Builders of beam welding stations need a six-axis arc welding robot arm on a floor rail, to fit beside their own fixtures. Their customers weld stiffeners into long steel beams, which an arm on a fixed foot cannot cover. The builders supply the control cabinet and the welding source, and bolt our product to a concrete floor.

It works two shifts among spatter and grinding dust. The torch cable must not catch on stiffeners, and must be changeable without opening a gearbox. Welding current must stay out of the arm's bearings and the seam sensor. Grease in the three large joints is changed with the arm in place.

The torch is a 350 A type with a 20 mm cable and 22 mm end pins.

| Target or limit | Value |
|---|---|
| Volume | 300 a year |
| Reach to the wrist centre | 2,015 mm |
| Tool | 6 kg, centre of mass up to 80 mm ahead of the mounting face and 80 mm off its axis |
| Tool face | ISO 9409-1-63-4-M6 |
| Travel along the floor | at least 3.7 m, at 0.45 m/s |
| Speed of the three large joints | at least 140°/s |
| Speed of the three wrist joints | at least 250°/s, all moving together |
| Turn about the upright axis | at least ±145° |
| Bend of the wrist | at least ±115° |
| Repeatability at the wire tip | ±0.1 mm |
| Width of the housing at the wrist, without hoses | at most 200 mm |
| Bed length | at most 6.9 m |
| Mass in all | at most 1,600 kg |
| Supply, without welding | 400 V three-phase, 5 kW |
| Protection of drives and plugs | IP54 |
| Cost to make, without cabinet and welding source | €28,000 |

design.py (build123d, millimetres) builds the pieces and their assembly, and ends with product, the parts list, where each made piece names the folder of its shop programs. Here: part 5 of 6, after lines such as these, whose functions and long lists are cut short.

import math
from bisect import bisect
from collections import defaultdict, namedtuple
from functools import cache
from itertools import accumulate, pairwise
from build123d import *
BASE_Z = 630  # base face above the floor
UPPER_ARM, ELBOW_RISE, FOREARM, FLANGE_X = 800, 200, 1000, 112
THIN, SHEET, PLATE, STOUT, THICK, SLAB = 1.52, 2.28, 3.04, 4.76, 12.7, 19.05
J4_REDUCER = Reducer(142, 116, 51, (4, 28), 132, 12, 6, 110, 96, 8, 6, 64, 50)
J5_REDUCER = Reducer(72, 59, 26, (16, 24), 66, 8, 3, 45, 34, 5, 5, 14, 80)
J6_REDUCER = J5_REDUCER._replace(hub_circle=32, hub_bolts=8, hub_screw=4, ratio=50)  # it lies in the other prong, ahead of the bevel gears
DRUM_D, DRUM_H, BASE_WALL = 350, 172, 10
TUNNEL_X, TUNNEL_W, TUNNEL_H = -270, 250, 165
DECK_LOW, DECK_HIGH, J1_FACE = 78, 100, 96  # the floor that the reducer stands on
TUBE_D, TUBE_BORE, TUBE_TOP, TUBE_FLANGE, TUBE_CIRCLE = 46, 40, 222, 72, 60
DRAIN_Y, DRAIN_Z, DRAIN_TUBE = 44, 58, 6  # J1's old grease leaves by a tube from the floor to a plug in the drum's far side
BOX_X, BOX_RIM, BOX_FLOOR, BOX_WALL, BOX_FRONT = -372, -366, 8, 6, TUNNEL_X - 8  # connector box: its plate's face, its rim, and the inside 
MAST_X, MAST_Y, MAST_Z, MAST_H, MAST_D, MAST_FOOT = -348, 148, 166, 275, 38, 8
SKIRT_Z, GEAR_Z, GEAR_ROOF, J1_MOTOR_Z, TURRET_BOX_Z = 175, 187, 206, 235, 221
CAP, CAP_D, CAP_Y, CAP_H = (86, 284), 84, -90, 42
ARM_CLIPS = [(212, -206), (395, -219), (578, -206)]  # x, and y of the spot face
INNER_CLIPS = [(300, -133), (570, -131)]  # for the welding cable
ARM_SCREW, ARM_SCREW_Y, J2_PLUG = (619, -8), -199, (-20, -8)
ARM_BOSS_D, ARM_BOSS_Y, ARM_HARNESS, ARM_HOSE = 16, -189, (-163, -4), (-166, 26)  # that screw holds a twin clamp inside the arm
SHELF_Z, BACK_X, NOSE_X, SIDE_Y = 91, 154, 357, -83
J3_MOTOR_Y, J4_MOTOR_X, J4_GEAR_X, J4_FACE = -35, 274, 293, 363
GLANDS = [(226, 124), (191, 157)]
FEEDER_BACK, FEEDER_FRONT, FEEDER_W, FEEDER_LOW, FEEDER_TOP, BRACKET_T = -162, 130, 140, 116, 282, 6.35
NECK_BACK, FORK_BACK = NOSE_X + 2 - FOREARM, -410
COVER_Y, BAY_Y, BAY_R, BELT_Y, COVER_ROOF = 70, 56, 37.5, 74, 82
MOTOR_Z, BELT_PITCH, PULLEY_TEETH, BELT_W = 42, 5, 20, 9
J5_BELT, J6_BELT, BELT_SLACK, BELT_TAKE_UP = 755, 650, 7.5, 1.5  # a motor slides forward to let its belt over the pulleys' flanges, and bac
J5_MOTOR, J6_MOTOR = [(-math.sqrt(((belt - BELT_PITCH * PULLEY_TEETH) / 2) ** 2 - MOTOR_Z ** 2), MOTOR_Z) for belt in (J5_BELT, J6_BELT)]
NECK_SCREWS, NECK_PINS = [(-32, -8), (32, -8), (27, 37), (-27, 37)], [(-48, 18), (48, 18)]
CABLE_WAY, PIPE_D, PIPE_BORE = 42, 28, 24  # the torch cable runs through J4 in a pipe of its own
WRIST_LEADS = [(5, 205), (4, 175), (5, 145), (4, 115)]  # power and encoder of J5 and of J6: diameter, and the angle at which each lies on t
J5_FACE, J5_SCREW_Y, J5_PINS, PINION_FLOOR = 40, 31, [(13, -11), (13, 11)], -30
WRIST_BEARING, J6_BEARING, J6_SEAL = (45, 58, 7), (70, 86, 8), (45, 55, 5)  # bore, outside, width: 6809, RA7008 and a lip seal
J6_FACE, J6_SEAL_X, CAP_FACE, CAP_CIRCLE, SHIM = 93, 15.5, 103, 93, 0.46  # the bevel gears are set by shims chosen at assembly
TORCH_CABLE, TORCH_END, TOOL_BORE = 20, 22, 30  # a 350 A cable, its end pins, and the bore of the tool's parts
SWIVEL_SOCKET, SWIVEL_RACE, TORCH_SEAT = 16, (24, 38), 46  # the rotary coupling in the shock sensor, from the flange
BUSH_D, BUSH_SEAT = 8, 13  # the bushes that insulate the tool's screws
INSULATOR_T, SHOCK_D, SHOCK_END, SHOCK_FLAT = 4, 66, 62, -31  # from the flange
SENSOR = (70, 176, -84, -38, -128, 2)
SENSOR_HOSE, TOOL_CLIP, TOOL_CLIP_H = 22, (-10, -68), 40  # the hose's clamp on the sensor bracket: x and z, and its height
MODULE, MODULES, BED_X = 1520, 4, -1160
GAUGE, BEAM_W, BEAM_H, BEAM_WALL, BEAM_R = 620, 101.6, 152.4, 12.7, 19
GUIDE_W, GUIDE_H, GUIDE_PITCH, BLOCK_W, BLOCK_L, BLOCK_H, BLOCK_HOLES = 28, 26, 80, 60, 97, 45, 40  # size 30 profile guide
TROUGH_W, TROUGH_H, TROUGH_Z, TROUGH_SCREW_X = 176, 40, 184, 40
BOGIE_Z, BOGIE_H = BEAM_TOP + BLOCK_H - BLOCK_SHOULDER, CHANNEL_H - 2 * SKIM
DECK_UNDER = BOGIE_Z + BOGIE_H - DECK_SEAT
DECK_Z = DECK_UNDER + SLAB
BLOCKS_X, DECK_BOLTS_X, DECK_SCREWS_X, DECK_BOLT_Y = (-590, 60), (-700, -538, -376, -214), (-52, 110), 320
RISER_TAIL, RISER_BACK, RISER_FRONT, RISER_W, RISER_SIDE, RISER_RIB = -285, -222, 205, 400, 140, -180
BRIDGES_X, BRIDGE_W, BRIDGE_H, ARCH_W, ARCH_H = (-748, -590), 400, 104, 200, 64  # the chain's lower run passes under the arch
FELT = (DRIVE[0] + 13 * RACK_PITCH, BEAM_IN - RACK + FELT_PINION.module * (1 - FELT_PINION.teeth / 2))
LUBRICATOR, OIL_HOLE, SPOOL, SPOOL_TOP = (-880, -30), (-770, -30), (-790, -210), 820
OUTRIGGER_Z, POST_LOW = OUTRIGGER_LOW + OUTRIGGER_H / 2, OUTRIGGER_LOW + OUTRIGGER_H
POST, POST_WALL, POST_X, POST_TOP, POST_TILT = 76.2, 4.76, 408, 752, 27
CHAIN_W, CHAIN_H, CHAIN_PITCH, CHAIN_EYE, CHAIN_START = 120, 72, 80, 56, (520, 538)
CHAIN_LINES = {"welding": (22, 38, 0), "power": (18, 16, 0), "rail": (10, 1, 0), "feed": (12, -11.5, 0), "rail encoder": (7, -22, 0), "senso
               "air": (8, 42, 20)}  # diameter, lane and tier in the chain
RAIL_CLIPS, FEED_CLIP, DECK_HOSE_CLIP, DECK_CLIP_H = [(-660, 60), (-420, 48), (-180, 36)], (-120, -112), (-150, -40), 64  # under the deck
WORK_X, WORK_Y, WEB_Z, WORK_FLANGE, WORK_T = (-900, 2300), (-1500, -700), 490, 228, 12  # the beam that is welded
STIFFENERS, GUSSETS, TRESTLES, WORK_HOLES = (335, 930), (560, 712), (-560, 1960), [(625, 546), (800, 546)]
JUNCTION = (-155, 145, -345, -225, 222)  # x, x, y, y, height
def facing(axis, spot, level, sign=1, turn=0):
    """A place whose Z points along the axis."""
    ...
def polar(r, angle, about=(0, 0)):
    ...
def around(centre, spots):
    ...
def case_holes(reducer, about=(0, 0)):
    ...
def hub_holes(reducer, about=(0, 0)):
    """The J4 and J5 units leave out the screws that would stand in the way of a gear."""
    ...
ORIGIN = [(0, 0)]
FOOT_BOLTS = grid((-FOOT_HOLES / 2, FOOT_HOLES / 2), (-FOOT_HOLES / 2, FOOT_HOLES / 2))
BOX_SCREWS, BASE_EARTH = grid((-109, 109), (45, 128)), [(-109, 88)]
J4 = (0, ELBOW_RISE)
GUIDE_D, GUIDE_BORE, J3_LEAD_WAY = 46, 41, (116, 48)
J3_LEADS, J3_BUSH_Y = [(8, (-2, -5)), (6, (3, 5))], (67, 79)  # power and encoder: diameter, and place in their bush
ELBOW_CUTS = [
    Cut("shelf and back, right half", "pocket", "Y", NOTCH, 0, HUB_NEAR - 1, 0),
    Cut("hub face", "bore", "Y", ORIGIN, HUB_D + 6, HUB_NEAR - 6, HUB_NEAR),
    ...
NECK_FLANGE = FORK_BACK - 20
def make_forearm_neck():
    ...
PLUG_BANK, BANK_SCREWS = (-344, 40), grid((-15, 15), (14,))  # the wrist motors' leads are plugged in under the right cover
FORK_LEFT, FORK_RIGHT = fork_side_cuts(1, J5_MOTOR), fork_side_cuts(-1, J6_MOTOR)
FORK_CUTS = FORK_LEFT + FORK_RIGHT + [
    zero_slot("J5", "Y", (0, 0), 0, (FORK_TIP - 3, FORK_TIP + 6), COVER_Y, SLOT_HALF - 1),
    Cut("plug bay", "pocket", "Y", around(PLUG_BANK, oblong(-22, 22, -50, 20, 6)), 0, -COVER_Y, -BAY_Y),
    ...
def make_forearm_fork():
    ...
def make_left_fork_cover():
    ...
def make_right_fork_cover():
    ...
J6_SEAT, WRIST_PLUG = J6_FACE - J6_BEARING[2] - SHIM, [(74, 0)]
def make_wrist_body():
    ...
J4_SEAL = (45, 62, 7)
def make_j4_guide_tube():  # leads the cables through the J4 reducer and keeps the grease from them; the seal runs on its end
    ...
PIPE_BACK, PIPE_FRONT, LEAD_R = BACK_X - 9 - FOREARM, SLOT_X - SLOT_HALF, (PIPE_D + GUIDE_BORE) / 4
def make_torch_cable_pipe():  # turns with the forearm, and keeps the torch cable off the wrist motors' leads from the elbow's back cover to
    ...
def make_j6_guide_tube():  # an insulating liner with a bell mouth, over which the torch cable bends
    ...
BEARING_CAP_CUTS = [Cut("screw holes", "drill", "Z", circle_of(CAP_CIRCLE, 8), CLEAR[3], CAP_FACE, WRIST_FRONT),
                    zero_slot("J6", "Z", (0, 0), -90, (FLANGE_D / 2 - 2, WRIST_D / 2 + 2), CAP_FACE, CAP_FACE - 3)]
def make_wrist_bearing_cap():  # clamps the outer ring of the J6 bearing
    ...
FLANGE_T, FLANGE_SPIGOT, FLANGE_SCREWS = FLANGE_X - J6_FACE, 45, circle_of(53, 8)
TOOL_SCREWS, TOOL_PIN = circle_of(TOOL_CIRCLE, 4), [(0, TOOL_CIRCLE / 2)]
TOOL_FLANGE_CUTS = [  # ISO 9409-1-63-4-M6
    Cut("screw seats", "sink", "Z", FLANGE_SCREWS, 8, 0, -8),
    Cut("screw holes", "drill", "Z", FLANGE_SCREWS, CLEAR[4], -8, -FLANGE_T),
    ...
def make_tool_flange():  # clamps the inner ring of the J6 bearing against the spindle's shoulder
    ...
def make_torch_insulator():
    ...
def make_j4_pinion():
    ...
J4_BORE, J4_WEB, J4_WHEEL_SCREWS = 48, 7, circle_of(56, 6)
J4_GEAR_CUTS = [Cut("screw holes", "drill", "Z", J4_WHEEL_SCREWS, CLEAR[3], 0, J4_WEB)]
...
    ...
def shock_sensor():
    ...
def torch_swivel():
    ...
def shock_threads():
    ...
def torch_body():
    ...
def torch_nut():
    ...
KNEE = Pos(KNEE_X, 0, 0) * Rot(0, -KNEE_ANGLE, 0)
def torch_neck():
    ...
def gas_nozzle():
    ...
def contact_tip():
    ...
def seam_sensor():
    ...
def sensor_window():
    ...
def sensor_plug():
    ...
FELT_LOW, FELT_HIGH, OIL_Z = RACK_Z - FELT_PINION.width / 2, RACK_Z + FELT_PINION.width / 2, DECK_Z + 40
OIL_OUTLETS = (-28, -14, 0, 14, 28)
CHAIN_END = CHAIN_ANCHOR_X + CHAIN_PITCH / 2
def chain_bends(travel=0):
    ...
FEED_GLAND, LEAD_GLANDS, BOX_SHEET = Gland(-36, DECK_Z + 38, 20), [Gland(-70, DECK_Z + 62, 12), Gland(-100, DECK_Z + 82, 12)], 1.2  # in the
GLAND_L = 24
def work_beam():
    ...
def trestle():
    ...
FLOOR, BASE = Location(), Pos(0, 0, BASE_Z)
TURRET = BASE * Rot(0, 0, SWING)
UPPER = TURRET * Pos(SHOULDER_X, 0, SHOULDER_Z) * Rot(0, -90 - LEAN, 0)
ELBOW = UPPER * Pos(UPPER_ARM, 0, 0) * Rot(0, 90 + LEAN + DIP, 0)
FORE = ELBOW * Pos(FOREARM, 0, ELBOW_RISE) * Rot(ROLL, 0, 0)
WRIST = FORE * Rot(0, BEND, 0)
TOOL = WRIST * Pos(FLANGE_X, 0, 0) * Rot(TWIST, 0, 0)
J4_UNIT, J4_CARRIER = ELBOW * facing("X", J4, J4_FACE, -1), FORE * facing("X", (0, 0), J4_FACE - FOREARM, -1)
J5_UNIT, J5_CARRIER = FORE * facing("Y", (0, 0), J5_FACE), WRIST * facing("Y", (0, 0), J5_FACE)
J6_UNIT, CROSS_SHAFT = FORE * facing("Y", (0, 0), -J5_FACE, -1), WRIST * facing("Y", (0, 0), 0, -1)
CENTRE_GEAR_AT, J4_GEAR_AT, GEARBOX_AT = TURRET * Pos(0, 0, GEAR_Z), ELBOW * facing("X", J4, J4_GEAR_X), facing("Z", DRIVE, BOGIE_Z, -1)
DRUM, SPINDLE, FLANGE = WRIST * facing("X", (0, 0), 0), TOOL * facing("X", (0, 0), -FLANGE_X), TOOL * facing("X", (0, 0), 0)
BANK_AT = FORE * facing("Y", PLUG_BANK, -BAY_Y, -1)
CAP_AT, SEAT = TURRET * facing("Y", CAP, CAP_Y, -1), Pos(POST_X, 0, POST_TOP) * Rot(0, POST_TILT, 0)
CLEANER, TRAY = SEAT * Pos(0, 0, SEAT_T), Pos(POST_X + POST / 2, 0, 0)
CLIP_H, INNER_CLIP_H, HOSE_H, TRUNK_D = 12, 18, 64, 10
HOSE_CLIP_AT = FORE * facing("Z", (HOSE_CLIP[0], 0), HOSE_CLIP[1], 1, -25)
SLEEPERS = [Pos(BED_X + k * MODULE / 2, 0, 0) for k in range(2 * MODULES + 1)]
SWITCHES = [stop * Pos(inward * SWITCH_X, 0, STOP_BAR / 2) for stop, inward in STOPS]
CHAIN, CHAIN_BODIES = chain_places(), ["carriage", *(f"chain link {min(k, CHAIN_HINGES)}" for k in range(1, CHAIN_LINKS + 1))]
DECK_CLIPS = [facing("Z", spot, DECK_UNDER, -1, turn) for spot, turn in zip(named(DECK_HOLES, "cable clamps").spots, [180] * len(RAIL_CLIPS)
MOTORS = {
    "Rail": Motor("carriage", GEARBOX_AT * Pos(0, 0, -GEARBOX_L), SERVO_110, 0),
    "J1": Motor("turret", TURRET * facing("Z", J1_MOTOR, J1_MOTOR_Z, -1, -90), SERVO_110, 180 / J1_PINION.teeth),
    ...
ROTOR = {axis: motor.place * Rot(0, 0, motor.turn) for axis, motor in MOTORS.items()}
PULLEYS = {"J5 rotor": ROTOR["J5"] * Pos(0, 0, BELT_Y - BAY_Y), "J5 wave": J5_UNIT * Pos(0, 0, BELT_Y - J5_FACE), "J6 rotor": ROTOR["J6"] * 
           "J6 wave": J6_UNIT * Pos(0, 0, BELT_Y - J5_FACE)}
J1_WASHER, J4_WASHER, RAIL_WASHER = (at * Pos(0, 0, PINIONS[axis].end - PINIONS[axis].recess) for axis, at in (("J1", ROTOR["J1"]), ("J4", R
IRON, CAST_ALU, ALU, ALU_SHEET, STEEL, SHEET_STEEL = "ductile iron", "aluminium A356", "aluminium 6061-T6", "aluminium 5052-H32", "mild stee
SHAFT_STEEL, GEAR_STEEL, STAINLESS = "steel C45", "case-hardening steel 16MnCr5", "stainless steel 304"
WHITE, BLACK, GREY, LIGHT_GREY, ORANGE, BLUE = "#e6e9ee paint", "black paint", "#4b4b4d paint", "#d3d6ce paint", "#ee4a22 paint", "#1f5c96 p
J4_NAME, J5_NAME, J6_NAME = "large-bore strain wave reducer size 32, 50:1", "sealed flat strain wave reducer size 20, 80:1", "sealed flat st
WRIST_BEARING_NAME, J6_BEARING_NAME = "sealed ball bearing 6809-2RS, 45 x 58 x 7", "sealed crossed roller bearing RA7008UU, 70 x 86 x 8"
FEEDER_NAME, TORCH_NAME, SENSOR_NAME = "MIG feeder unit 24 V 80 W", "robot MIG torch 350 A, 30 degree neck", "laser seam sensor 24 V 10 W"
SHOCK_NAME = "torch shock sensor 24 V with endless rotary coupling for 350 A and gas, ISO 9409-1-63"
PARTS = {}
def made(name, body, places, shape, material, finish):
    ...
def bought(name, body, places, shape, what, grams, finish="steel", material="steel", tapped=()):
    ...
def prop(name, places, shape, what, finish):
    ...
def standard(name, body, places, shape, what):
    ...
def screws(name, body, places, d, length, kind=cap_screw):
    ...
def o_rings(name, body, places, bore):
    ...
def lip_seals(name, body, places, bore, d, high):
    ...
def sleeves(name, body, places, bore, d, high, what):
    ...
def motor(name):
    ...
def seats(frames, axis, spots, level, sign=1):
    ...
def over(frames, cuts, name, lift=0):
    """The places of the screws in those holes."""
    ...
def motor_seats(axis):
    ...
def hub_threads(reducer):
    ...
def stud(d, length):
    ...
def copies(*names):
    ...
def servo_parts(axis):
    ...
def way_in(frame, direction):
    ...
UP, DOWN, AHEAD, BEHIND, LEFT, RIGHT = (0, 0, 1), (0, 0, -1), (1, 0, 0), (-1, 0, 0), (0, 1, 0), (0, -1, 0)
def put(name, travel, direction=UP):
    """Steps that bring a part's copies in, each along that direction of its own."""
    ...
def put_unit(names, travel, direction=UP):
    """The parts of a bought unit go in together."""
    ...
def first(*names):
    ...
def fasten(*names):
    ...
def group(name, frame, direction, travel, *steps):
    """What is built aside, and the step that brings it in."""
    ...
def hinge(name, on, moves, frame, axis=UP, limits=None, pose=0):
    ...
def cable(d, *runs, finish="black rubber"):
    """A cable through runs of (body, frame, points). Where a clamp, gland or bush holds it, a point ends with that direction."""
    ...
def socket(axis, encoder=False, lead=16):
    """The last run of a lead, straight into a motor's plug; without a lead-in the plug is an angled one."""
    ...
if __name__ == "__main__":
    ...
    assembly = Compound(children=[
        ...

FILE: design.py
        # J4
        *bought("J4 reducer case", "elbow", J4_UNIT, j4_case(), J4_NAME, 1900, tapped=threads("Z", J4_HOLES, 6, J4_REDUCER.length, J4_REDUCER.length - hub_depth(J4_REDUCER))),  # J4 reducer case
        *bought("J4 reducer output", "forearm", J4_CARRIER, j4_output(), J4_NAME, 1800),  # J4 reducer output
        *bought("J4 wave generator", "J4 wave", J4_UNIT, j4_wave(), J4_NAME, 700, tapped=threads("Z", J4_WHEEL_SCREWS, 3, J4_SHAFT_END, J4_SHAFT_END - 8)),  # J4 wave generator
        *o_rings("J4 O-ring", "elbow", J4_UNIT * Pos(0, 0, J4_RING), J4_REDUCER.hub - 4),  # J4 O-ring
        *screws("J4 case bolt", "elbow", seats(ELBOW, "X", hub_holes(J4_REDUCER, J4), J4_MOTOR_X, -1), 6, 50),  # J4 case bolt
        *screws("J4 output bolt", "forearm", seats(J4_CARRIER, "Z", case_holes(J4_REDUCER), J4_REDUCER.flange[1]), 6, 35),  # J4 output bolt
        *made("J4 gear", "J4 wave", J4_GEAR_AT, make_j4_gear(), GEAR_STEEL, "steel"),  # J4 gear
        *screws("J4 gear screw", "J4 wave", over(J4_GEAR_AT, J4_GEAR_CUTS, "screw holes"), 3, 14),  # J4 gear screw
        *made("J4 guide tube", "elbow", ELBOW * facing("X", J4, J4_MOTOR_X), make_j4_guide_tube(), ALU, "aluminium"),  # J4 guide tube
        *lip_seals("J4 lip seal", "forearm", J4_CARRIER, *J4_SEAL),  # J4 lip seal
        *motor("J4 stator"),  # J4 stator
        *motor("J4 rotor"),  # J4 rotor
        *motor("J4 brake"),  # J4 brake
        *motor("J4 encoder"),  # J4 encoder
        *screws("J4 motor screw", "elbow", motor_seats("J4"), 5, 14),  # J4 motor screw
        *made("J4 pinion", "J4 rotor", ROTOR["J4"], make_j4_pinion(), GEAR_STEEL, "steel"),  # J4 pinion
        *bought("J4 pinion washer", "J4 rotor", J4_WASHER, ring(5.5, 18, 2), "washer DIN 440 M5", 4),  # J4 pinion washer
        *screws("J4 pinion screw", "J4 rotor", J4_WASHER * Pos(0, 0, 2), 5, 14, button_screw),  # J4 pinion screw
        # Forearm
        *made("Forearm neck", "forearm", FORE, make_forearm_neck(), CAST_ALU, WHITE),  # Forearm neck
        *made("Forearm fork", "forearm", FORE, make_forearm_fork(), CAST_ALU, WHITE),  # Forearm fork
        *standard("Neck pin", "forearm", seats(FORE, "X", NECK_PINS, FORK_BACK + 10, -1), dowel(6, 18), "ISO2338 6x18"),  # Neck pin
        *screws("Neck bolt", "forearm", seats(FORE, "X", NECK_SCREWS, NECK_FLANGE, -1), 8, 35),  # Neck bolt
        *made("Left fork cover", "forearm", FORE, make_left_fork_cover(), CAST_ALU, WHITE),  # Left fork cover
        *made("Right fork cover", "forearm", FORE, make_right_fork_cover(), CAST_ALU, WHITE),  # Right fork cover
        *screws("Fork cover screw", "forearm", over(FORE, FORK_LEFT, "cover screws", 4) + over(FORE, FORK_RIGHT, "cover screws", 4), 4, 12),  # Fork cover screw
        *bought("Hose clip", "forearm", HOSE_CLIP_AT, cable_clip(SENSOR_HOSE, HOSE_H, 10), f"rubber-lined hose clamp 22 on a post of {HOSE_H}, M6 foot", 60, "blackened steel", "steel", stud(6, 11)),  # Hose clip
        *sleeves("Fork cable bush", "forearm", FORE * facing("X", (0, 0), PIPE_FRONT - 11.5), PIPE_D - 0.6, CABLE_WAY + 2, 11, f"rubber bush {PIPE_D} for a {CABLE_WAY} hole"),  # Fork cable bush
        *bought("Wrist lead bush", "forearm", FORE, wrist_lead_bush(), f"slit sealing insert for a {CABLE_WAY} hole, a {PIPE_D} pipe and four leads", 14, "black rubber", "rubber"),  # Wrist lead bush
        *made("Torch cable pipe", "forearm", FORE, make_torch_cable_pipe(), "PA6", "black plastic"),  # Torch cable pipe
        *motor("J5 stator"),  # J5 stator
        *motor("J5 rotor"),  # J5 rotor
        *motor("J5 brake"),  # J5 brake
        *motor("J5 encoder"),  # J5 encoder
        *motor("J6 stator"),  # J6 stator
        *motor("J6 rotor"),  # J6 rotor
        *motor("J6 brake"),  # J6 brake
        *motor("J6 encoder"),  # J6 encoder
        *made("Wrist motor plate", "forearm", [MOTORS["J5"].place, MOTORS["J6"].place], make_wrist_motor_plate(), STEEL, "zinc steel"),  # Wrist motor plate
        *screws("J5 motor screw", "forearm", motor_seats("J5"), 4, 10),  # J5 motor screw
        *screws("J6 motor screw", "forearm", motor_seats("J6"), 4, 10),  # J6 motor screw
        *screws("Motor plate screw", "forearm", over(FORE, FORK_LEFT, "plate screws", STOUT) + over(FORE, FORK_RIGHT, "plate screws", STOUT), 4, 14),  # Motor plate screw
        *bought("Plug bank", "forearm", BANK_AT, plug_bank(), "holder with four keyed plugs and sockets, 300 V 5 A", 20, "black plastic", "PA6"),  # Plug bank
        *screws("Plug bank screw", "forearm", over(FORE, FORK_CUTS, "plug bank screws", 3), 3, 10),  # Plug bank screw
        *bought("Pulley", list(PULLEYS), list(PULLEYS.values()), pulley(), "toothed pulley 5M, 20 teeth, bore 8", 22, "aluminium", "aluminium", threads("X", ORIGIN, 3, 4, 14.5)),  # Pulley
        *screws("Pulley screw", list(PULLEYS), seats(list(PULLEYS.values()), "X", ORIGIN, 13.5), 3, 10, set_screw),  # Pulley screw
        *bought("J5 belt", "forearm", FORE * Pos(0, BELT_Y, 0), belt(J5_MOTOR), f"toothed belt 5M, {J5_BELT} x {BELT_W}", 26, "black rubber", "rubber"),  # J5 belt
        *bought("J6 belt", "forearm", FORE * Pos(0, -BELT_Y, 0), belt(J6_MOTOR), f"toothed belt 5M, {J6_BELT} x {BELT_W}", 22, "black rubber", "rubber"),  # J6 belt
        # Wrist
        *made("Wrist body", "wrist", WRIST, make_wrist_body(), CAST_ALU, WHITE),  # Wrist body
        *bought("J5 reducer case", "forearm", J5_UNIT, reducer_case(J5_REDUCER), J5_NAME, 300),  # J5 reducer case
        *bought("J5 reducer output", "wrist", J5_CARRIER, reducer_output(J5_REDUCER, hub_holes(J5_REDUCER), J5_PINS), J5_NAME, 280, tapped=hub_threads(J5_REDUCER)),  # J5 reducer output
        *bought("J5 wave generator", "J5 wave", J5_UNIT, wrist_wave(), J5_NAME, 70),  # J5 wave generator
        *screws("J5 case screw", "forearm", seats(J5_UNIT, "Z", case_holes(J5_REDUCER), J5_REDUCER.flange[1]), 3, 14),  # J5 case screw
        *bought("J5 pin", "wrist", seats(WRIST, "Y", J5_PINS, J5_FACE - 8), spring_pin(5, 16), "slotted spring pin ISO 8752, 5 x 16", 1.5, "blackened steel", "spring steel"),  # J5 pin
        *standard("J5 output washer", "wrist", seats(WRIST, "Y", hub_holes(J5_REDUCER), J5_SCREW_Y, -1), ring(5.3, 10, 1), "ISO7089 M5"),  # J5 output washer
        *screws("J5 output screw", "wrist", seats(WRIST, "Y", hub_holes(J5_REDUCER), J5_SCREW_Y - 1, -1), 5, 20),  # J5 output screw
        *bought("Access plug", "wrist", seats(WRIST, "Y", hub_holes(J5_REDUCER), PINION_FLOOR + 5.5, -1), dowel(11.5, 5.5), "rubber plug for an 11 hole", 0.6, "black rubber", "rubber"),  # Access plug
        *bought("J6 reducer case", "forearm", J6_UNIT, reducer_case(J6_REDUCER), J6_NAME, 300),  # J6 reducer case
        *bought("J6 reducer output", "J6 cross shaft", CROSS_SHAFT * Pos(0, 0, J5_FACE), reducer_output(J6_REDUCER, hub_holes(J6_REDUCER)), J6_NAME, 280, tapped=hub_threads(J6_REDUCER)),  # J6 reducer output
        *bought("J6 wave generator", "J6 wave", J6_UNIT, wrist_wave(), J6_NAME, 70),  # J6 wave generator
        *screws("J6 case screw", "forearm", seats(J6_UNIT, "Z", case_holes(J6_REDUCER), J6_REDUCER.flange[1]), 3, 14),  # J6 case screw
        *bought("Wrist inner ring", "J6 cross shaft", CROSS_SHAFT * Pos(0, 0, J5_FACE), bearing_ring(WRIST_BEARING, False), WRIST_BEARING_NAME, 20),  # Wrist inner ring
        *bought("Wrist outer ring", "wrist", CROSS_SHAFT * Pos(0, 0, J5_FACE), bearing_ring(WRIST_BEARING, True), WRIST_BEARING_NAME, 20),  # Wrist outer ring
        *made("Pinion shim", "J6 cross shaft", CROSS_SHAFT * Pos(0, 0, J5_FACE - SHIM), make_pinion_shim(), STAINLESS, "stainless steel"),  # Pinion shim
        *bought("Bevel pinion", "J6 cross shaft", CROSS_SHAFT, bevel_pinion(), "bevel pinion, module 1.5, 36 teeth, hardened, lapped with its wheel", 90),  # Bevel pinion
        *screws("Bevel pinion screw", "J6 cross shaft", seats(CROSS_SHAFT, "Z", hub_holes(J6_REDUCER), J5_FACE - SHIM - PINION_WEB, -1), 4, 12),  # Bevel pinion screw
        *lip_seals("J6 lip seal", "wrist", DRUM * Pos(0, 0, J6_SEAL_X), *J6_SEAL),  # J6 lip seal
        *bought("Bevel wheel", "flange", SPINDLE, bevel_wheel(), "hollow bevel wheel, module 1.5, 50 teeth, hardened, lapped with its pinion", 720, tapped=threads("Z", FLANGE_SCREWS, 4, SPINDLE_END, J6_FACE - 10)),  # Bevel wheel
        *made("Wheel shim", "wrist", DRUM * Pos(0, 0, J6_SEAT), make_wheel_shim(), STAINLESS, "stainless steel"),  # Wheel shim
        *bought("J6 inner ring", "flange", SPINDLE * Pos(0, 0, J6_SEAT + SHIM), bearing_ring(J6_BEARING, False), J6_BEARING_NAME, 50),  # J6 inner ring

        *bought("J6 outer ring", "wrist", DRUM * Pos(0, 0, J6_SEAT + SHIM), bearing_ring(J6_BEARING, True), J6_BEARING_NAME, 50),  # J6 outer ring
        *made("Wrist bearing cap", "wrist", DRUM, make_wrist_bearing_cap(), ALU, BLACK),  # Wrist bearing cap
        *screws("Bearing cap screw", "wrist", over(DRUM, BEARING_CAP_CUTS, "screw holes"), 3, 16),  # Bearing cap screw
        *screws("Wrist grease plug", "wrist", [WRIST * facing("Y", WRIST_PLUG[0], side * 48, side) for side in (1, -1)], 6, 8, set_screw),  # Wrist grease plug
        *made("Tool flange", "flange", FLANGE, make_tool_flange(), SHAFT_STEEL, "blackened steel"),  # Tool flange
        *made("J6 guide tube", "flange", SPINDLE, make_j6_guide_tube(), "acetal (POM)", "black plastic"),  # J6 guide tube
        *screws("Flange screw", "flange", over(FLANGE, TOOL_FLANGE_CUTS, "screw holes"), 4, 20),  # Flange screw
        # Welding gear
        *bought("Tool pin", "flange", seats(FLANGE, "Z", TOOL_PIN, -8), dowel(6, 16), "zirconia dowel pin 6 m6 x 16", 2.7, "white plastic", "ceramic"),  # Tool pin
        *made("Torch insulator", "flange", FLANGE, make_torch_insulator(), "phenolic laminate", "#4a2c1c plastic"),  # Torch insulator
        *bought("Shock sensor", "flange", TOOL, shock_sensor(), SHOCK_NAME, 620, "aluminium", "aluminium", shock_threads()),  # Shock sensor
        *bought("Torch swivel", "torch swivel", TOOL, torch_swivel(), SHOCK_NAME, 230, "brass", "brass"),  # Torch swivel
        *bought("Insulating bush", "flange", seats(FLANGE, "Z", TOOL_SCREWS, BUSH_SEAT), insulating_bush(6, BUSH_D, BUSH_SEAT - 0.5), "glass-epoxy insulating bush for M6", 0.9, "#b9b27a plastic", "FR4"),  # Insulating bush
        *screws("Tool screw", "flange", over(FLANGE, TOOL_FLANGE_CUTS, "tool screws", BUSH_SEAT + 2), 6, 25),  # Tool screw
        *bought("Torch body", "flange", TOOL, torch_body(), TORCH_NAME, 330, "black plastic", "brass", threads("X", ORIGIN, 24, SHOCK_END, TORCH_SEAT, True, 1.5)),  # Torch body
        *bought("Torch nut", "flange", TOOL, torch_nut(), TORCH_NAME, 40, "#d2343c plastic", "PA6"),  # Torch nut
        *bought("Torch neck", "flange", TOOL, torch_neck(), TORCH_NAME, 380, "stainless steel", "copper"),  # Torch neck
        *bought("Gas nozzle", "flange", TOOL * KNEE, gas_nozzle(), TORCH_NAME, 50, "#8d7f73 paint", "copper"),  # Gas nozzle
        *bought("Contact tip", "flange", TOOL * KNEE, contact_tip(), TORCH_NAME, 14, "copper", "copper"),  # Contact tip
        *made("Sensor bracket", "flange", TOOL, make_sensor_bracket(), ALU_SHEET, "aluminium"),  # Sensor bracket
        *bought("Tool hose clamp", "flange", TOOL * facing("Y", TOOL_CLIP, SENSOR_FOOT - STOUT, -1), cable_clip(SENSOR_HOSE, TOOL_CLIP_H, 10), f"rubber-lined hose clamp 22 on a post of {TOOL_CLIP_H}, M6 foot", 45, "blackened steel", "steel", stud(6, 11)),  # Tool hose clamp
        *standard("Tool hose clamp nut", "flange", TOOL * facing("Y", TOOL_CLIP, SENSOR_FOOT), hex_nut(6, 10, 5.2), "ISO4032 M6"),  # Tool hose clamp nut
        *made("Sensor insulator", "flange", TOOL, make_sensor_insulator(), "phenolic laminate", "#4a2c1c plastic"),  # Sensor insulator
        *bought("Sensor bush", "flange", seats(TOOL, "Y", SHOCK_SCREWS, SENSOR_FOOT - STOUT, -1), insulating_bush(5, SENSOR_BUSH, 6.5), "glass-epoxy insulating bush for M5", 0.6, "#b9b27a plastic", "FR4"),  # Sensor bush
        *screws("Sensor bracket screw", "flange", seats(TOOL, "Y", SHOCK_SCREWS, SENSOR_FOOT - STOUT - 2, -1), 5, 16),  # Sensor bracket screw
        *bought("Seam sensor", "flange", TOOL, seam_sensor(), SENSOR_NAME, 760, BLACK, "aluminium", threads("X", SENSOR_SCREWS, 4, SENSOR[0], SENSOR[0] + 9)),  # Seam sensor
        *bought("Sensor window", "flange", TOOL, sensor_window(), SENSOR_NAME, 6, "clear", "PC"),  # Sensor window
        *bought("Sensor plug", "flange", seats(TOOL, "X", SENSOR_PLUGS, SENSOR[0], -1), sensor_plug(), SENSOR_NAME, 12, "chrome", "brass"),  # Sensor plug
        *screws("Sensor screw", "flange", seats(TOOL, "X", SENSOR_SCREWS, SENSOR[0] - STOUT, -1), 4, 12),  # Sensor screw
        *made("Feeder bracket", "elbow", ELBOW, make_feeder_bracket(), STEEL, BLACK),  # Feeder bracket
        *screws("Feeder bracket screw", "elbow", over(ELBOW, ELBOW_CUTS, "shelf screws", BRACKET_T), 8, 20),  # Feeder bracket screw
        *made("Feeder insulator", "elbow", ELBOW, make_feeder_insulator(), "phenolic laminate", "black plastic"),  # Feeder insulator
        *bought("Wire feeder", "elbow", ELBOW, feeder_case(), FEEDER_NAME, 5300, "#222224 paint", "steel", threads("Z", FEEDER_FEET, 8, FEEDER_FOOT, FEEDER_FOOT + 16)),  # Wire feeder
        *bought("Feeder lid", "elbow", ELBOW, feeder_lid(), FEEDER_NAME, 350, "#35292b plastic", "ABS"),  # Feeder lid
        *bought("Feeder nose", "elbow", ELBOW, feeder_nose(), FEEDER_NAME, 350, "#a82431 plastic", "PA6"),  # Feeder nose
        *bought("Feeder bush", "elbow", seats(ELBOW, "Z", FEEDER_FEET, SHELF_Z, -1), insulating_bush(8, FEEDER_BUSH, FEEDER_BUSH_L, FEEDER_COLLAR), "glass-epoxy insulating bush for M8", 1.4, "#b9b27a plastic", "FR4"),  # Feeder bush
        *screws("Feeder screw", "elbow", seats(ELBOW, "Z", FEEDER_FEET, SHELF_Z - 2, -1), 8, 25),  # Feeder screw
        # The work
        *prop("Work beam", FLOOR, work_beam(), "welded steel beam with stiffeners", "#5d5a55 paint"),  # Work beam
        *prop("Trestle", [Pos(x, 0, 0) for x in TRESTLES], trestle(), "workshop trestle", "#1c4590 paint"),  # Trestle
    ])

    wrist_drive = lambda axis, k: group(f"{axis} drive", MOTORS[axis].place, UP, 130, first(*servo_parts(axis)),
                                        [{"put": [f"Wrist motor plate-{k}"], "from": way_in(MOTORS[axis].place, UP), "travel": 40}], fasten(f"{axis} motor screw"))
    keyed = lambda axis: first(*servo_parts(axis)) + put(f"{axis} pinion", 60) + put(f"{axis} pinion washer", 20) + fasten(f"{axis} pinion screw")
    reducer = lambda axis: first(f"{axis} reducer case", f"{axis} reducer carrier", f"{axis} reducer input") + put(f"{axis} O-ring", 90)
    forearm_steps = [
        first("Forearm fork"), put("Fork cable bush", 30), put("Wrist lead bush", 30, BEHIND), group("wrist", WRIST, AHEAD, 150, first("Wrist body"), put("J5 pin", 20)),
        put_unit(["J5 reducer case", "J5 reducer output", "J5 wave generator"], 50), fasten("J5 case screw"),
        put("J5 output washer", 130), put("J5 output screw", 130), put("Access plug", 70), put("J6 lip seal", 100), put("Wheel shim", 30),
        group("J6 spindle", WRIST, AHEAD, 100, first("Bevel wheel"), put_unit(["J6 inner ring", "J6 outer ring"], 20), put("Tool flange", 20), fasten("Flange screw")),
        put("Wrist bearing cap", 40), fasten("Bearing cap screw"), put("J6 guide tube", 150, DOWN),
        group("J6 reducer", CROSS_SHAFT, UP, 70, first("J6 reducer case", "J6 reducer output", "J6 wave generator"), put_unit(["Wrist inner ring", "Wrist outer ring"], 20, DOWN),
              put("Pinion shim", 20, DOWN), put("Bevel pinion", 20, DOWN), fasten("Bevel pinion screw")), fasten("J6 case screw", "Wrist grease plug"),
        # The motors' flying leads go in first, are drawn out of the hatch and are plugged in beside it
        wrist_drive("J5", 1), wrist_drive("J6", 2), fasten("Motor plate screw"), put("Plug bank", 30), fasten("Plug bank screw"), put("Pulley", 30), put("Pulley screw", 16),
        # The belts are endless: each is slipped over its pulleys with the motor plate slid forward, and the plate is drawn back in its slots and tightened last
        [{"put": copies("J5 belt", "J6 belt"), "in_place": "wound"}],
        put("Left fork cover", 40, LEFT), put("Right fork cover", 40, RIGHT), fasten("Fork cover screw"), put("Hose clip", 20), put("Neck pin", 20), put("Forearm neck", 30, BEHIND),
        put("Neck bolt", 260),
        group("J4 reducer", FORE, BEHIND, 30, first("J4 reducer case", "J4 reducer output", "J4 wave generator"), put("J4 lip seal", 20, DOWN), put("J4 O-ring", 40),
              put("J4 gear", 20, DOWN), fasten("J4 gear screw")),
        fasten("J4 output bolt")]
    elbow_steps = [
        first("Elbow housing"), group("forearm", ELBOW, AHEAD, 100, *forearm_steps), put("J4 case bolt", 170), put("J4 guide tube", 220, DOWN),
        group("J4 motor", ELBOW, BEHIND, 160, keyed("J4")), put("J4 motor screw", 130),
        group("J3 reducer", ELBOW, RIGHT, 80, reducer("J3")), fasten("J3 case bolt"), put("J3 lip seal", 140, DOWN), put_unit(servo_parts("J3"), 160, DOWN), put("J3 motor screw", 180),
        put("J3 draw washer", 30), put("J3 draw screw", 70), put("Elbow plug washer", 130), put("Elbow grease plug", 130), put("J3 lead bush", 30, LEFT),
        put("Torch cable pipe", PIPE_FRONT - PIPE_BACK + 20, BEHIND),
        group("back cover", ELBOW, BEHIND, 20, first("Elbow back cover"), put("Back cover grommet", 20)), fasten("Back cover screw"),
        group("side cover", ELBOW, RIGHT, 30, first("Elbow side cover"), put("Harness fitting", 20), put("Lead fitting", 20), put("Harness lock nut", 20), put("Lead lock nut", 20)),
        fasten("Side cover screw"), put("Zero mark", 10)]
    arm_steps = [
        first("Turret"), put("J1 lip seal", 70), group("J1 reducer", TURRET, DOWN, 70, reducer("J1"), put("J1 centre gear", 30), fasten("Centre gear screw")), fasten("J1 case bolt"),
        group("base", BASE, DOWN, 100, first("Base"), put("J1 stop screw", 60), put("J1 bumper", 50), put("J1 carrier ring", 90)), put("J1 carrier bolt", 130),
        put("Cable tube ring", 90, DOWN), put("J1 cable tube", 240, DOWN), put("Cable tube screw", 100), put("Drain elbow", 90), put("Drain outlet", 40), put("Base plug washer", 10),
        fasten("Base grease plug"),
        group("J1 motor", TURRET, UP, 260, keyed("J1")), put("J1 motor screw", 240), group("J2 reducer", TURRET, RIGHT, 100, reducer("J2")), fasten("J2 case bolt"), put("J2 lip seal", 60, DOWN),
        put_unit(servo_parts("J2"), 100, DOWN), put("J2 motor screw", 210), put("J2 draw washer", 30), put("J2 draw screw", 70), put("Turret plug washer", 90), put("Turret grease plug", 100),
        group("cap", CAP_AT, UP, 20, first("Harness cap"), put("Harness sleeve", 20)),
        put("Harness cap screw", 60), put("Turret box", 40), put("Turret box screw", 70),
        group("upper arm", UPPER, RIGHT, 60, first("Upper arm"), fasten("J2 stop screw", "J3 stop screw"), put("J2 bumper", 30), put("J3 bumper", 30), put("Arm carrier ring", 40),
              put("Cable clip", 20), put("Welding cable clip", 20), [{"put": copies("Twin clamp"), "path": [way_in(UPPER, (66, 12, -9)), way_in(UPPER, (0, -80, 0))]}],
              fasten("Twin clamp screw"), put("Window trim", 30, RIGHT)), put("J2 carrier bolt", 90),
        group("elbow", ELBOW, LEFT, 60, *elbow_steps), put("J3 carrier bolt", 70), put("Arm plug washer", 60), put("Arm grease plug", 70),
        group("connector box", BASE, BEHIND, 20, first("Connector box"), put("Lead seal", 110, DOWN)), put("Connector box screw", 130), put("Base earth screw", 130),
        put("Encoder battery", 100), put("Battery screw", 110), put("Near mast", 40), put("Far mast", 40), fasten("Mast screw"), put("Box gasket", 20, BEHIND),
        group("connector plate", BASE, BEHIND, 40, first("Connector plate"), put("Board spacer", 20, DOWN), put("Heavy plug", 30), fasten("Plug screw"),
              put("Battery board", 30), fasten("Board screw")), fasten("Connector plate screw")]
    order = sum([
        first("Sleeper"), put("Floor anchor", 60), fasten("Levelling screw", "Bed earth screw"), put("Beam pin", 30), put("Bed beam", 60), put("Beam screw", 190),
        put("Beam plug", 30, BEHIND), put("Guide rail", 40), put("Short guide rail", 40), put("Guide screw", 50),
        put("Rack ledge", 40, RIGHT), fasten("Ledge screw"), put("Rack", 60), put("Rack screw", 80), put("Trough stand", 260), put("Stand screw", 200), put("Chain trough", 80), put("Trough screw", 60),
        put("Stop block", 40, LEFT), fasten("Stop bolt"), put("Rail buffer", 20), put("Limit switch", 20), put("Switch screw", 50),
        [{"put": [copy], "from": list(BEHIND), "travel": round(place.position.X - BED_X + BLOCK_L)}
         for copy, place in reversed(list(zip(copies("Guide block"), PARTS["Guide block"].places)))],
        group("undercarriage", FLOOR, UP, 150, first("Drive bridge"), put("Drive plate", 20, DOWN), put("Striker plate", 20, DOWN), put("Striker", 20, DOWN), put("Jack lug", 20),
              put_unit(["Rail gearbox", "Rail gearbox output", "Rail gearbox input"], 110, DOWN), fasten("Gearbox screw"),
              put("Rail pinion", 70), put("Rail pinion washer", 20), fasten("Rail pinion screw"), put_unit(servo_parts("Rail"), 60, DOWN), put("Rail motor screw", 230),
              put("Pinion guard", 110, DOWN), put("Guard screw", 120), put_unit(["Felt pinion axle", "Felt pinion"], 40, DOWN),
              put("Far bogie", 20), put("Near bogie", 20), put("Drive plate washer", 10), fasten("Drive plate screw"), put("Jack nut", 10), fasten("Jack screw")),
        # The jack screws set the pinion to 0.05 of backlash at the tightest place of the rack; then their nuts and the drive plate's screws are tightened
        put("Block screw", 220), put("Guide cover", 160, LEFT), fasten("Guide cover screw"),
        group("deck", FLOOR, UP, 200, first("Deck"), put("Riser end", 20, LEFT), put("Riser side", 200, LEFT), put("Riser rib", 200, LEFT), put("Riser top", 20), put("Outrigger", 20),
              put("Cleaner post", 20), put("Cleaner seat", 20), put("Chain bracket", 20, AHEAD), put("Deck cable clamp", 20), put("Deck hose clamp", 20)),
        put("Deck washer", 10), fasten("Deck bolt", "Deck screw"), put("Deck grommet", 40), put("Deck slot trim", 40), put("Riser grommet", 30, DOWN), put("Lead grommet", 20),
        put("Post grommet", 20), put("Oil line grommet", 40), put("Lubricator", 20), fasten("Lubricator screw"), put("Spool holder", 20), fasten("Spool holder screw"),
        put("Chain head", 160, AHEAD), fasten("Chain screw"),
        # The chain comes joined from its maker and is laid in whole; its lids open for the cables
        [{"put": [link], "in_place": "opened"} for link in copies("Chain link", "Chain anchor")], put("Chain pin cover", 12), fasten("Chain anchor screw"),
        [{"put": [relief], "from": list(BEHIND), "travel": 48} for relief in copies("Chain strain relief")], put("Foot pin", 30), put("Diamond pin", 30),
        group("arm", FLOOR, UP, 200, *arm_steps),
        [{"put": [copy], "path": [[0, 0, 70], [0, 2 * y, 0]]} for copy, (x, y) in zip(copies("Foot bolt"), FOOT_BOLTS)],
        put("Spatter tray", 20, AHEAD), fasten("Tray screw"), put_unit(["Cleaner frame", "Cleaner cover", "Cleaner motor", "Cleaner clamp", "Cleaner wire cutter", "Cleaner valve"], 30),
        fasten("Cleaner screw"),
        group("junction box", FLOOR, RIGHT, 160, first("Junction box", "Junction terminals"), put("Feed gland", 20), put("Lead gland", 20), put("Feed gland nut", 12), put("Lead gland nut", 12)),
        fasten("Junction screw"), put_unit(["Junction door", "Junction lock"], 20, RIGHT),
        put("Feeder bracket", 20), fasten("Feeder bracket screw"), put("Feeder insulator", 20), put_unit(["Wire feeder", "Feeder lid", "Feeder nose"], 40),
        put("Feeder bush", 20), fasten("Feeder screw"),
        put("Tool pin", 20), put("Torch insulator", 20), put_unit(["Shock sensor", "Torch swivel"], 20, AHEAD), put("Insulating bush", 70), put("Tool screw", 80),
        put_unit(["Torch body", "Torch nut", "Torch neck", "Gas nozzle", "Contact tip"], 30, AHEAD),
        put("Sensor insulator", 20, RIGHT), group("seam sensor", TOOL, RIGHT, 20, first("Seam sensor", "Sensor window", "Sensor plug"), put("Sensor bracket", 40, BEHIND), fasten("Sensor screw"),
                                                  put("Tool hose clamp", 20), put("Tool hose clamp nut", 12)),
        put("Sensor bush", 20), fasten("Sensor bracket screw"),
        put("Trestle", 20), put("Work beam", 40),
    ], [])

    bodies = {"bed": []}
    for name, part in PARTS.items():
        for copy, body in zip(copies(name), part.bodies):
            bodies.setdefault(body, []).append(copy)
    joined = lambda how, name, *others: [[copy, other, how] for copy in copies(name) for other in others]
    paired = lambda how, names, others: [[a, b, how] for a, b in zip(names, others)]
    rotor = lambda axis: hinge(f"{axis} rotor", MOTORS[axis].body, f"{axis} rotor", MOTORS[axis].place)
    reduces = lambda follows, drive, ratio, *between: {"follows": follows, "drive": drive, "ratio": ratio, "between": copies(*between), "unit": True}
    meshes = lambda follows, drive, ratio, *between: {"follows": follows, "drive": drive, "ratio": ratio, "between": [copies(name)[0] for name in between]}
    driven = lambda joint, axis, rated, peak, speed, **more: {"joint": joint, "by": copies(f"{axis} stator", f"{axis} rotor"), "rated": rated, "peak": peak, "speed": speed,
                                                              "brake": True, **more}

    WELDING = {"J1": -76.6, "J2": 47.7, "J3": -21.8, "J4": -21.3, "J5": 15.7, "J6": 171.6}
    OVER_SEAM, CLEAR_OF_WORK = {**WELDING, "J2": 38, "J3": -26}, {"J1": -30, "J2": 20, "J3": -36, "J4": 40, "J5": -116, "J6": 60}
    SEAM_STEPS, SELF_SETTING = 6, ("chain link 1", "chain link 20", CHAIN_BODIES[-1])

    def along_rail(step, arm=()):
        travel = 2 * CHAIN_PITCH * step
        chain = {link: round(now - drawn, 3) for link, now, drawn in zip(CHAIN_BODIES[1:], chain_bends(travel), chain_bends()) if link not in SELF_SETTING}
        return {"move": {"rail": travel, **dict(arm), **chain}, "seconds": 0.3, "steady": True}

    def through_chain(line):
        """From the cabinet's end of the bed along the trough, and through the energy chain with its strain relief at each end."""
        d, lane, tier = CHAIN_LINES[line]
        in_trough = "bed", FLOOR, *((x, lane + tier * 0.7, TROUGH_Z + SHEET + d / 2 + 1) for x in (BED_X + 10, CHAIN_END - 440, CHAIN_END - 400))
        links = [(body, link, (CHAIN_PITCH / 2, lane, tier)) for body, link in zip(CHAIN_BODIES[::-1], CHAIN[::-1])]
        return in_trough, (CHAIN_BODIES[-1], CHAIN[-1], (CHAIN_PITCH + 10, lane, tier, BEHIND)), *links, ("carriage", CHAIN[0], (-10, lane, tier, BEHIND))

    def into_riser(line):
        """Side by side through the chain, the outrigger and the riser's front window."""
        lane = CHAIN_LINES[line][1]
        return *through_chain(line), ("carriage", FLOOR, (POST_X - POST, lane, DUCT_Z + 4), (RISER_FRONT, lane, DUCT_Z))

    def down_riser(lane, z=0):
        return "carriage", FLOOR, *((x, lane + 7 * k, height) for k, (x, height) in enumerate(polar(74 + z, angle, (74, DUCT_Z - 74)) for angle in (90, 135, 180))), (-z, lane + 14, DECK_UNDER - 4)

    def under_deck(line, *runs):
        d, lane, _ = CHAIN_LINES[line]
        return cable(d, *into_riser(line), down_riser(lane), *runs)

    def behind_riser(line, *runs):
        d, lane, _ = CHAIN_LINES[line]
        return cable(d, *into_riser(line), ("carriage", FLOOR, (0, lane, DUCT_Z), (RISER_BACK + THICK, lane, DUCT_Z, BEHIND)), *runs)

    def clamped(clamps, below=0):
        """Through clamps under the deck, that far below their middle."""
        return [("carriage", clamp, (0, 0, DECK_CLIP_H + below, AHEAD)) for clamp in clamps]

    def to_junction(d, gland):
        """Round the riser's rib, and through a gland in the junction box's back to its terminals."""
        x, z, r, mouth, inner = gland.x, gland.z, 3.4 * d, JUNCTION[3] + GLAND_L, JUNCTION[3] - 8
        return ("carriage", FLOOR, (RISER_RIB, -212, z, AHEAD), (x - r, mouth + r, z, AHEAD), (x - 0.3 * r, mouth + 0.7 * r, z), (x, mouth, z, RIGHT), (x, inner, z, RIGHT),
                (x, inner - 0.7 * r, z + 0.3 * r), (x, inner - r, z + r, UP), (x, inner - r, DECK_Z + 116))

    def oil_line(outlet, *spots):
        """From the lubricator down through the deck."""
        x, y, aside = LUBRICATOR[0] + 50, LUBRICATOR[1], OIL_OUTLETS[outlet]
        through = [(OIL_HOLE[0], y + aside / 3.5, z) for z in (DECK_Z + 6, DECK_UNDER - 6)]
        return cable(4, ("carriage", FLOOR, (x, y + aside, OIL_Z), (x + 28, y + 0.8 * aside, OIL_Z), *through, (OIL_HOLE[0] + 40, y + aside / 2, 360), *spots), finish="white plastic")

    def to_block(outlet, side, k):
        """Over the bridges and under a bogie to the nipple in a block's end."""
        x, z, end = -505 + 6 * k, BOGIE_Z - 5, BLOCKS_X[k] + (0.5 - k) * BLOCK_L
        onward = [(x + 30, 264), (x + 70, 266), (end - 100, 266), (end - 56, 288), (end - 16, GAUGE / 2)] if k else [(x, 286), (end + 14, GAUGE / 2)]
        return oil_line(outlet, (BRIDGES_X[1], side * (100 - 6 * k), BOGIE_Z + BRIDGE_H + 6), (x - 10, side * 140, 280), (x, side * 175, z + 8), (x, side * 225, z),
                        *((u, side * v, z) for u, v in onward + [(end, GAUGE / 2)]))

    def to_switch(switch, y):
        x, at, z = switch.position.X, switch.position.Y + 9, switch.position.Z + 16
        return cable(4, ("bed", FLOOR, *((along, y, SLAB + 3) for along in (BED_X + 10, x - 90, x - 70)), (x - 10, y, 70), (x, y, z - 24), (x, at + 14, z), (x, at, z)))

    def from_plug(lead, plug, x, y, *runs):
        """From a heavy plug through the box's seal, along the tunnel, and at x, y in the bundle up the J1 tube."""
        (across, up), (place, d) = PLUGS[plug], BOX_LEADS[lead]
        lane, z = BOX_WAY[0] + place, BOX_WAY[1]
        return cable(d, ("carriage", BASE, (BOX_X + 14, across + max(-13, min(lane - across, 13)), up - 20), (BOX_FRONT - 14, lane, z, AHEAD), (TUNNEL_X + 14, lane, z, AHEAD), (-196, (lane + y) / 2, 42 - x / 2), (-120, y, 32 - x),
                         (0.7 * x - 36, y, 40 - 0.7 * x), (x, y, DECK_LOW), (x, y, 140)), ("turret", TURRET, (x, y, TUBE_TOP)), *runs)

    def up_to_plug(plug, line):
        x, (y, z), lane = BOX_X - 48, PLUGS[plug], CHAIN_LINES[line][1]
        return "carriage", FLOOR, (x + 116, (lane + y) / 2, DUCT_Z + 3), (x + 34, y, DUCT_Z + 38), (x, y, BASE_Z), (x, y, BASE_Z + z - 62)

    DUCT_Z = OUTRIGGER_Z - 27
    POWER_IN, SIGNAL_IN = [("elbow", ELBOW, (x, SIDE_Y + 8, z)) for x, z in GLANDS]
    bank = lambda k, *spots: ("forearm", FORE, *((PLUG_BANK[0] + BANK_PLUGS[k], *spot) for spot in spots))
    flying_lead = lambda k, *runs: cable(WRIST_LEADS[k][0], bank(k, (-66, PLUG_BANK[1] - 18, DOWN), (-46, 1, LEFT)), *runs)
    j3_bush = lambda k: ("elbow", ELBOW, *((x, y, z, LEFT) for x, z in around(J3_LEAD_WAY, [J3_LEADS[k][1]]) for y in J3_BUSH_Y))

    def to_bank(k, run):
        """Along the outside of the torch cable's pipe, with a slack bow in the neck for J4, and through the bush in the fork."""
        d, angle = WRIST_LEADS[k]
        (y, z), (bow_y, bow_z) = polar(LEAD_R, angle), polar(LEAD_R + 12, angle)
        return cable(d, run, ("elbow", ELBOW, *((x, y, ELBOW_RISE + z, AHEAD) for x in (J4_MOTOR_X - 8, J4_FACE + 12))),
                     ("forearm", FORE, (-560, bow_y, bow_z), *((x, y, z, AHEAD) for x in (FORK_BACK - 30, FORK_BACK + 20))),
                     bank(k, (-44, 6, RIGHT), (-61, PLUG_BANK[1] - 18, UP)))

    HOSE_BRANCH, HOSE_END = (301, -497, 84), (TOOL_CLIP[0] + 6, SENSOR_FOOT - STOUT - TOOL_CLIP_H, TOOL_CLIP[1])
    EARTH = "#9ab52a plastic"
    cables = [
        # From the cabinet: power and signals of the arm, the rail's motor and encoder, the junction box, the seam sensor
        behind_riser("power", up_to_plug(0, "power")), behind_riser("signal", up_to_plug(1, "signal")),
        under_deck("rail", ("carriage", FLOOR, (-17, 15, 322)), *clamped(DECK_CLIPS[2::-1], -3.5),
                   ("carriage", FLOOR, (-796, 54, 333), (-832, 102, 367), (-862, 118, 420), (-920, 39, 449), (-870, 18, 488)), socket("Rail", lead=30)),
        under_deck("rail encoder", ("carriage", FLOOR, (-14, -15, 347), (-69, 4, 312)), *clamped(DECK_CLIPS[2::-1], 5),
                   ("carriage", FLOOR, (-770, 78, 334), (-826, 102, 385), (-826, 104, 440), (-830, 46, 476), (-838, 50, 540)), socket("Rail", True, 24)),
        under_deck("feed", ("carriage", FLOOR, (-8, -30, 318)), *clamped(DECK_CLIPS[3:4], -3), ("carriage", FLOOR, (-209, -171, 343), (-252, -192, 380), (-251, -203, 428), (-220, -210, 457)),
                   to_junction(12, FEED_GLAND)),
        under_deck("sensor", ("carriage", FLOOR, (-16, -18, 374), (-60, -6, 362), (-104, -4, 350)), ("carriage", DECK_CLIPS[-1], (-24, 0, DECK_CLIP_H, AHEAD))),
        # The cleaner's lead and air hose, the lubricator's lead and oil lines, the limit switches, the bed's earth, and the welding current's return
        cable(6, ("carriage", CLEANER, (-32, 0, 24)),
              ("carriage", FLOOR, (350, 0, 812), (306, 0, 796), (302, 0, 738), (330, 0, 684), (POST_X - POST / 2 - 8, 0, LEAD_Z, AHEAD), (POST_X - 28, 0, LEAD_Z, AHEAD),
               (POST_X, 0, LEAD_Z - 36, DOWN), (POST_X, 0, POST_LOW - 10, DOWN), (POST_X - 36, -6, DUCT_Z + 26), (RISER_FRONT, -14, DUCT_Z + 14)), down_riser(-14, 14),
              ("carriage", FLOOR, (-27, -18, 350), (-69, -61, 323)), *clamped(DECK_CLIPS[3:4], 6), ("carriage", FLOOR, (-214, -176, 330), (-268, -199, 380), (-266, -207, 443), (-227, -211, 479)),
              to_junction(6, LEAD_GLANDS[0])),
        cable(8, *through_chain("air"), ("carriage", FLOOR, (486, 46, 567), (462, 54, 596), (432, 64, 640), (398, 72, 720)),
              ("carriage", CLEANER, (-25, 76, 0), (-25, 70, 40), (-25, 46, 56))),
        cable(4, ("carriage", FLOOR, (LUBRICATOR[0] + 40, LUBRICATOR[1], DECK_Z + 24), (OIL_HOLE[0] - 26, OIL_HOLE[1], DECK_Z + 24),
                  *((OIL_HOLE[0] - 6, OIL_HOLE[1], z) for z in (DECK_Z + 4, DECK_UNDER - 8)), (-700, -70, 346), (-590, -104, 330), (-343, -169, 329), (-288, -192, 388), (-264, -205, 455),
                  (-229, -211, 495)), to_junction(4, LEAD_GLANDS[1])),
        to_block(0, -1, 0), to_block(1, -1, 1), to_block(2, 1, 1), to_block(3, 1, 0),
        oil_line(4, (FELT[0], 110, 350), (FELT[0], FELT[1] - 14, 290), (*FELT, BOGIE_Z + 30), (*FELT, BOGIE_Z + 10)),
        to_switch(SWITCHES[0], -196), to_switch(SWITCHES[1], -188),
        cable(6, ("bed", SLEEPERS[0], *((BED_EARTH[0] - x, BED_EARTH[1], SLAB + 4) for x in (70, 7))), finish=EARTH),
        cable(14, ("bed", FLOOR, (BED_X + 10, -560, 8), (BED_X + 60, -700, 8), (BED_X + 90, -860, 200), (WORK_X[0] - 70, -900, WEB_Z - 30), (WORK_X[0], -900, WEB_Z - WORK_T / 2))),
        # Base, turret and their motors
        from_plug("harness", 0, 10, -6, ("turret", TURRET, (18, -14, 259), (56, -29, CAP[1] - 4), (84, -56, CAP[1]), (94, -98, CAP[1]), (128, CAP_Y - CAP_ARCH, CAP[1]))),

        from_plug("trunk", 1, 0, -12, ("turret", TURRET, (-8, -22, 272), (-14, -40, 322), (-24, -68, 352), (-70, -98, 336), (-108, -116, 296), (-112, -118, TURRET_BOX_Z + 46))),
        cable(4, ("carriage", BASE, (BOX_X + 14, PLUGS[0][0] - 10, 120), (-330, -48, 118), (-300, -96, 104), (BOX_FRONT - 3, BASE_EARTH[0][0], BASE_EARTH[0][1] + 6)), finish=EARTH),
        from_plug("J1", 0, -11, -6, ("turret", TURRET, (-8, -6, 274), (20, -8, 318), (44, -4, 352), (36, 0, 374)), socket("J1")),
        from_plug("J1 encoder", 1, -11, 5, ("turret", TURRET, (-6, 6, 280), (34, 10, 318), (58, 10, 370), (44, 4, 414)), socket("J1", True, 24)),
        from_plug("J2", 0, 10, 6, ("turret", TURRET, (20, 24, 290), (26, 42, 370), (36, 84, 424), (58, 122, 426)), socket("J2", lead=20)),
        from_plug("J2 encoder", 1, 0, 13, ("turret", TURRET, (8, 32, 290), (12, 50, 380), (24, 110, 436), (56, 160, 428)), socket("J2", True, 26)),
        *[cable(2, ("carriage", BASE, (BOX_FRONT - 18, y + 6, 76), (-314, y + 4, 70), (-336, y, 55), (-351, y, 53)), finish=colour)
          for y, colour in ((44, "red plastic"), (46.5, "black plastic"))],
        cable(4, ("carriage", BASE, (-351, 49, 119), (-332, 40, 117), (-322, -16, 106), (-338, -76, 100), (BOX_X + 14, PLUGS[1][0], 100))),
        cable(DRAIN_TUBE, ("carriage", BASE, (0, DRAIN_Y + 6, DRAIN_Z), (0, DRUM_D / 2 - OUTLET_TAIL + 10, DRAIN_Z)), finish="white plastic"),
        # The harness through the upper arm, and the leads in the elbow and the forearm
        cable(30, ("turret", TURRET, (104, CAP_Y - CAP_ARCH, CAP[1]), (132, CAP_Y - CAP_ARCH, CAP[1]), (146, -111, 285), (188, -156, 298), (228, -196, 356)),
              ("upper arm", UPPER, (10, -202, -42), (84, -182, -28), (142, -160, -8), (230, -168, 0), (420, -180, 0), *((ARM_SCREW[0] + x, *ARM_HARNESS, AHEAD) for x in (-10, 10)),
               (689, -192, -7), (704, -267, -8)),
              ("elbow", ELBOW, (137, -311, -4), (184, -293, 41), (197, -232, 65), (173, -162, 66), (182, -122, 88), (205, -109, 108))),
        cable(8, (*POWER_IN, (214, -48, 90), (176, -10, 56), (129, 28, 44)), j3_bush(0), ("elbow", ELBOW, (110, 108, 26), (92, 110, 6)), socket("J3", lead=0)),
        cable(6, (*SIGNAL_IN, (198, -56, 130), (196, -42, 92), (176, 4, 62), (132, 32, 55)), j3_bush(1), ("elbow", ELBOW, (121, 104, 44), (108, 119, 10)), socket("J3", True, 24)),
        cable(6, (*POWER_IN, (208, -66, 136)), socket("J4", lead=14)), cable(5, (*SIGNAL_IN, (180, -58, 151)), socket("J4", True, 12)),
        to_bank(0, (*POWER_IN, (232, -54, 150), (228, -40, 182), (242, -20, 192))), to_bank(1, (*SIGNAL_IN, (196, -54, 176), (214, -36, 196), (242, -20, 201))),
        to_bank(2, (*POWER_IN, (224, -61, 154), (227, -37, 195), (242, -21, 207))), to_bank(3, (*SIGNAL_IN, (192, -52, 182), (204, -28, 214), (236, -10, 219))),
        flying_lead(0, ("forearm", FORE, (-349, -24, 2)), socket("J5", lead=0)), flying_lead(1, ("forearm", FORE, (-343, -33, 6)), socket("J5", True, 0)),
        flying_lead(2, ("forearm", FORE, (-326, -9, -16), (-300, 14, -15), (-282, 18, 1)), socket("J6", lead=0)),
        flying_lead(3, ("forearm", FORE, (-310, -3, -22), (-277, 31, -17)), socket("J6", True, 8)),
        # Torch cable, straight from the feeder through its pipe. Its bow in the fork is the 28 mm that J5 takes up: it bends to R 115 or more as far as 70 degrees, and to R 65 at the end of the range.
        # It ends in the swivel, so that only J4 twists it: 180 degrees each way on 980 mm.
        # To change it, the shock sensor is taken off and the feeder's clamp let go; it is then drawn out through the flange with both its pins on.
        cable(TORCH_CABLE, ("elbow", ELBOW, (BACK_X - 10, 0, ELBOW_RISE), (J4_MOTOR_X, 0, ELBOW_RISE), (J4_FACE, 0, ELBOW_RISE)),
              ("forearm", FORE, (-520, 0, 0), (-400, 0, 0), (PIPE_FRONT, 0, 0, AHEAD), (-180, 0, 13), (-136, 0, 38), (-90, 0, 47), (-42, 0, 30)),
              ("wrist", WRIST, (12, 0, 2), (52, 0, 0), (J6_FACE, 0, 0)), ("torch swivel", TOOL, (-8, 0, 0))),
        cable(TORCH_END, ("elbow", ELBOW, (FEEDER_SOCKET, 0, ELBOW_RISE), (BACK_X - 10, 0, ELBOW_RISE)), finish="brass"),
        cable(TORCH_END, ("torch swivel", TOOL, (-8, 0, 0), (SWIVEL_SOCKET, 0, 0)), finish="brass"),
        # Sensor hose: up the near mast, through the upper arm, over the forearm and round to the seam sensor
        cable(SENSOR_HOSE, ("carriage", DECK_CLIPS[-1], *((x, 0, DECK_CLIP_H, AHEAD) for x in (-24, 0))), ("carriage", FLOOR, (-236, -120, 348), (-280, -160, 416), (-304, -168, 560)),
              ("carriage", BASE, (MAST_X + 4, -MAST_Y, 70), (MAST_X, -MAST_Y, 140), (MAST_X, -MAST_Y, 400), (MAST_X, -MAST_Y, 440, UP), (-327, -154, 480), (-280, -167, 484), (-228, -180, 426),
               (-195, -183, 310), (-183, -181, 254), (-156, -175, 121), (-124, -230, 49), (-86, -317, 48)),
              ("turret", TURRET, (299, -252, 96), (335, -248, 183), (309, -234, 277), (262, -230, 348)),
              ("upper arm", UPPER, (3, -222, -7), (72, -196, 10), (132, -172, 20), (230, -176, 27), (420, -186, 27), *((ARM_SCREW[0] + x, *ARM_HOSE, AHEAD) for x in (-10, 10)),
               (686, -191, 21), (708, -270, 24), (650, -370, -34)),
              # It stands off in a wide bow between its clamps: 1,260 mm from the window on, where J3 and J4 together draw 1,160.
              # Its loop to the clamp on the tool is 910 mm
              ("elbow", ELBOW, (215, -431, 6), HOSE_BRANCH, (368, -457, 195), (407, -230, 240)),
              ("forearm", FORE, (-576, -141, 118), (-519, -48, 103), (-407, 21, 112)), ("forearm", HOSE_CLIP_AT, *((x, 0, HOSE_H, AHEAD) for x in (-8, 8))),
              ("forearm", FORE, (-183, -53, 140), (-171, -171, 139), (-198, -238, 78), (-223, -243, -13), (-225, -211, -95), (-187, -164, -162), (-115, -126, -167)),
              ("flange", TOOL, (-84, -69, -86), (HOSE_END[0] - 12, *HOSE_END[1:], AHEAD), (*HOSE_END, AHEAD))),
        *[cable(6, ("flange", TOOL, (*HOSE_END[:2], 0.85 * HOSE_END[2] + 0.15 * z, AHEAD), (SENSOR[0] - 30, y, z, AHEAD))) for y, z in SENSOR_PLUGS],
        cable(4, ("flange", TOOL, (*HOSE_END, AHEAD), (28, -62, -80), (30, -30, -86), (21, -6, -65), (16, 0, -SHOCK_D / 2, UP))),
        # Welding cable and gas hose in one sleeve: up the far mast, in a loop for J1 and J2 to the clamps on the upper arm's inner side, and in another for J3 to the feeder
        behind_riser("welding", ("carriage", FLOOR, (-276, 62, DUCT_Z + 6), (-330, 122, 552)),
                     ("carriage", BASE, (MAST_X, MAST_Y, 10), (MAST_X, MAST_Y, 140), (MAST_X, MAST_Y, 380), (MAST_X, MAST_Y, 440), (-304, 150, 508), (-200, 150, 541), (-70, 180, 530),
                      (60, 250, 430), (150, 270, 300), (220, 210, 250), (220, 130, 320), (130, 80, 440)),
                     ("upper arm", UPPER, (190, -70, 20), *((x + dx, y + INNER_CLIP_H, 0, AHEAD) for x, y in INNER_CLIPS for dx in (-8, 8)), (668, -57, 4), (700, 54, 27)),
                     ("elbow", ELBOW, (-2, 171, -69), (-92, 216, 9), (-120, 169, 115), (-110, FEEDER_W / 2, 160, RIGHT))),
        # Thin leads: the signal trunk from the turret box to the elbow, the torch's control lead, and the feeder's pair
        cable(TRUNK_D, ("turret", TURRET, (-110, -142, TURRET_BOX_Z + 20), (-90, -172, 238), (18, -170, 230), (95, -182, 235), (160, -208, 256)),
              ("upper arm", UPPER, (-56, -226, 34), (23, -226, 20), (120, -220, 12), *sorted([(300, -229, 0), (490, -230, 0), *((x, y - CLIP_H, 0, AHEAD) for x, y in ARM_CLIPS)]), (657, -223, 39), (722, -230, 60)),
              ("elbow", ELBOW, (22, -208, -35), (80, -164, 52), (136, -128, 104), (177, -101, 146))),
        # The control lead hangs in a service loop behind the elbow: it is 910 mm long, and J4 draws 730 at the most
        cable(7, ("elbow", ELBOW, (FEEDER_FRONT + 5, FEEDER_W / 2, 240, LEFT), (164, 144, 195), (234, 157, 170), (272, 128, 201), (249, 72, 265), (254, 15, 298), (329, -22, 307)),
              ("forearm", FORE, (-559, 18, 115), (-429, 18, 131)), ("forearm", HOSE_CLIP_AT, (-8, 0, HOSE_H + 14, AHEAD))),
        *[cable(6, ("elbow", ELBOW, HOSE_BRANCH, *((x + k, y - k, z - 1.4 * k) for x, y, z in ((130, -340, 68), (50, -270, 80), (-4, -190, 120), (10, -120, 180), (90, -108, 230))),
                    (FEEDER_FRONT + 5, -FEEDER_W / 2, 244 - 2 * k, LEFT)), finish=colour) for k, colour in ((0, "#b3263a plastic"), (6, "black rubber"))],
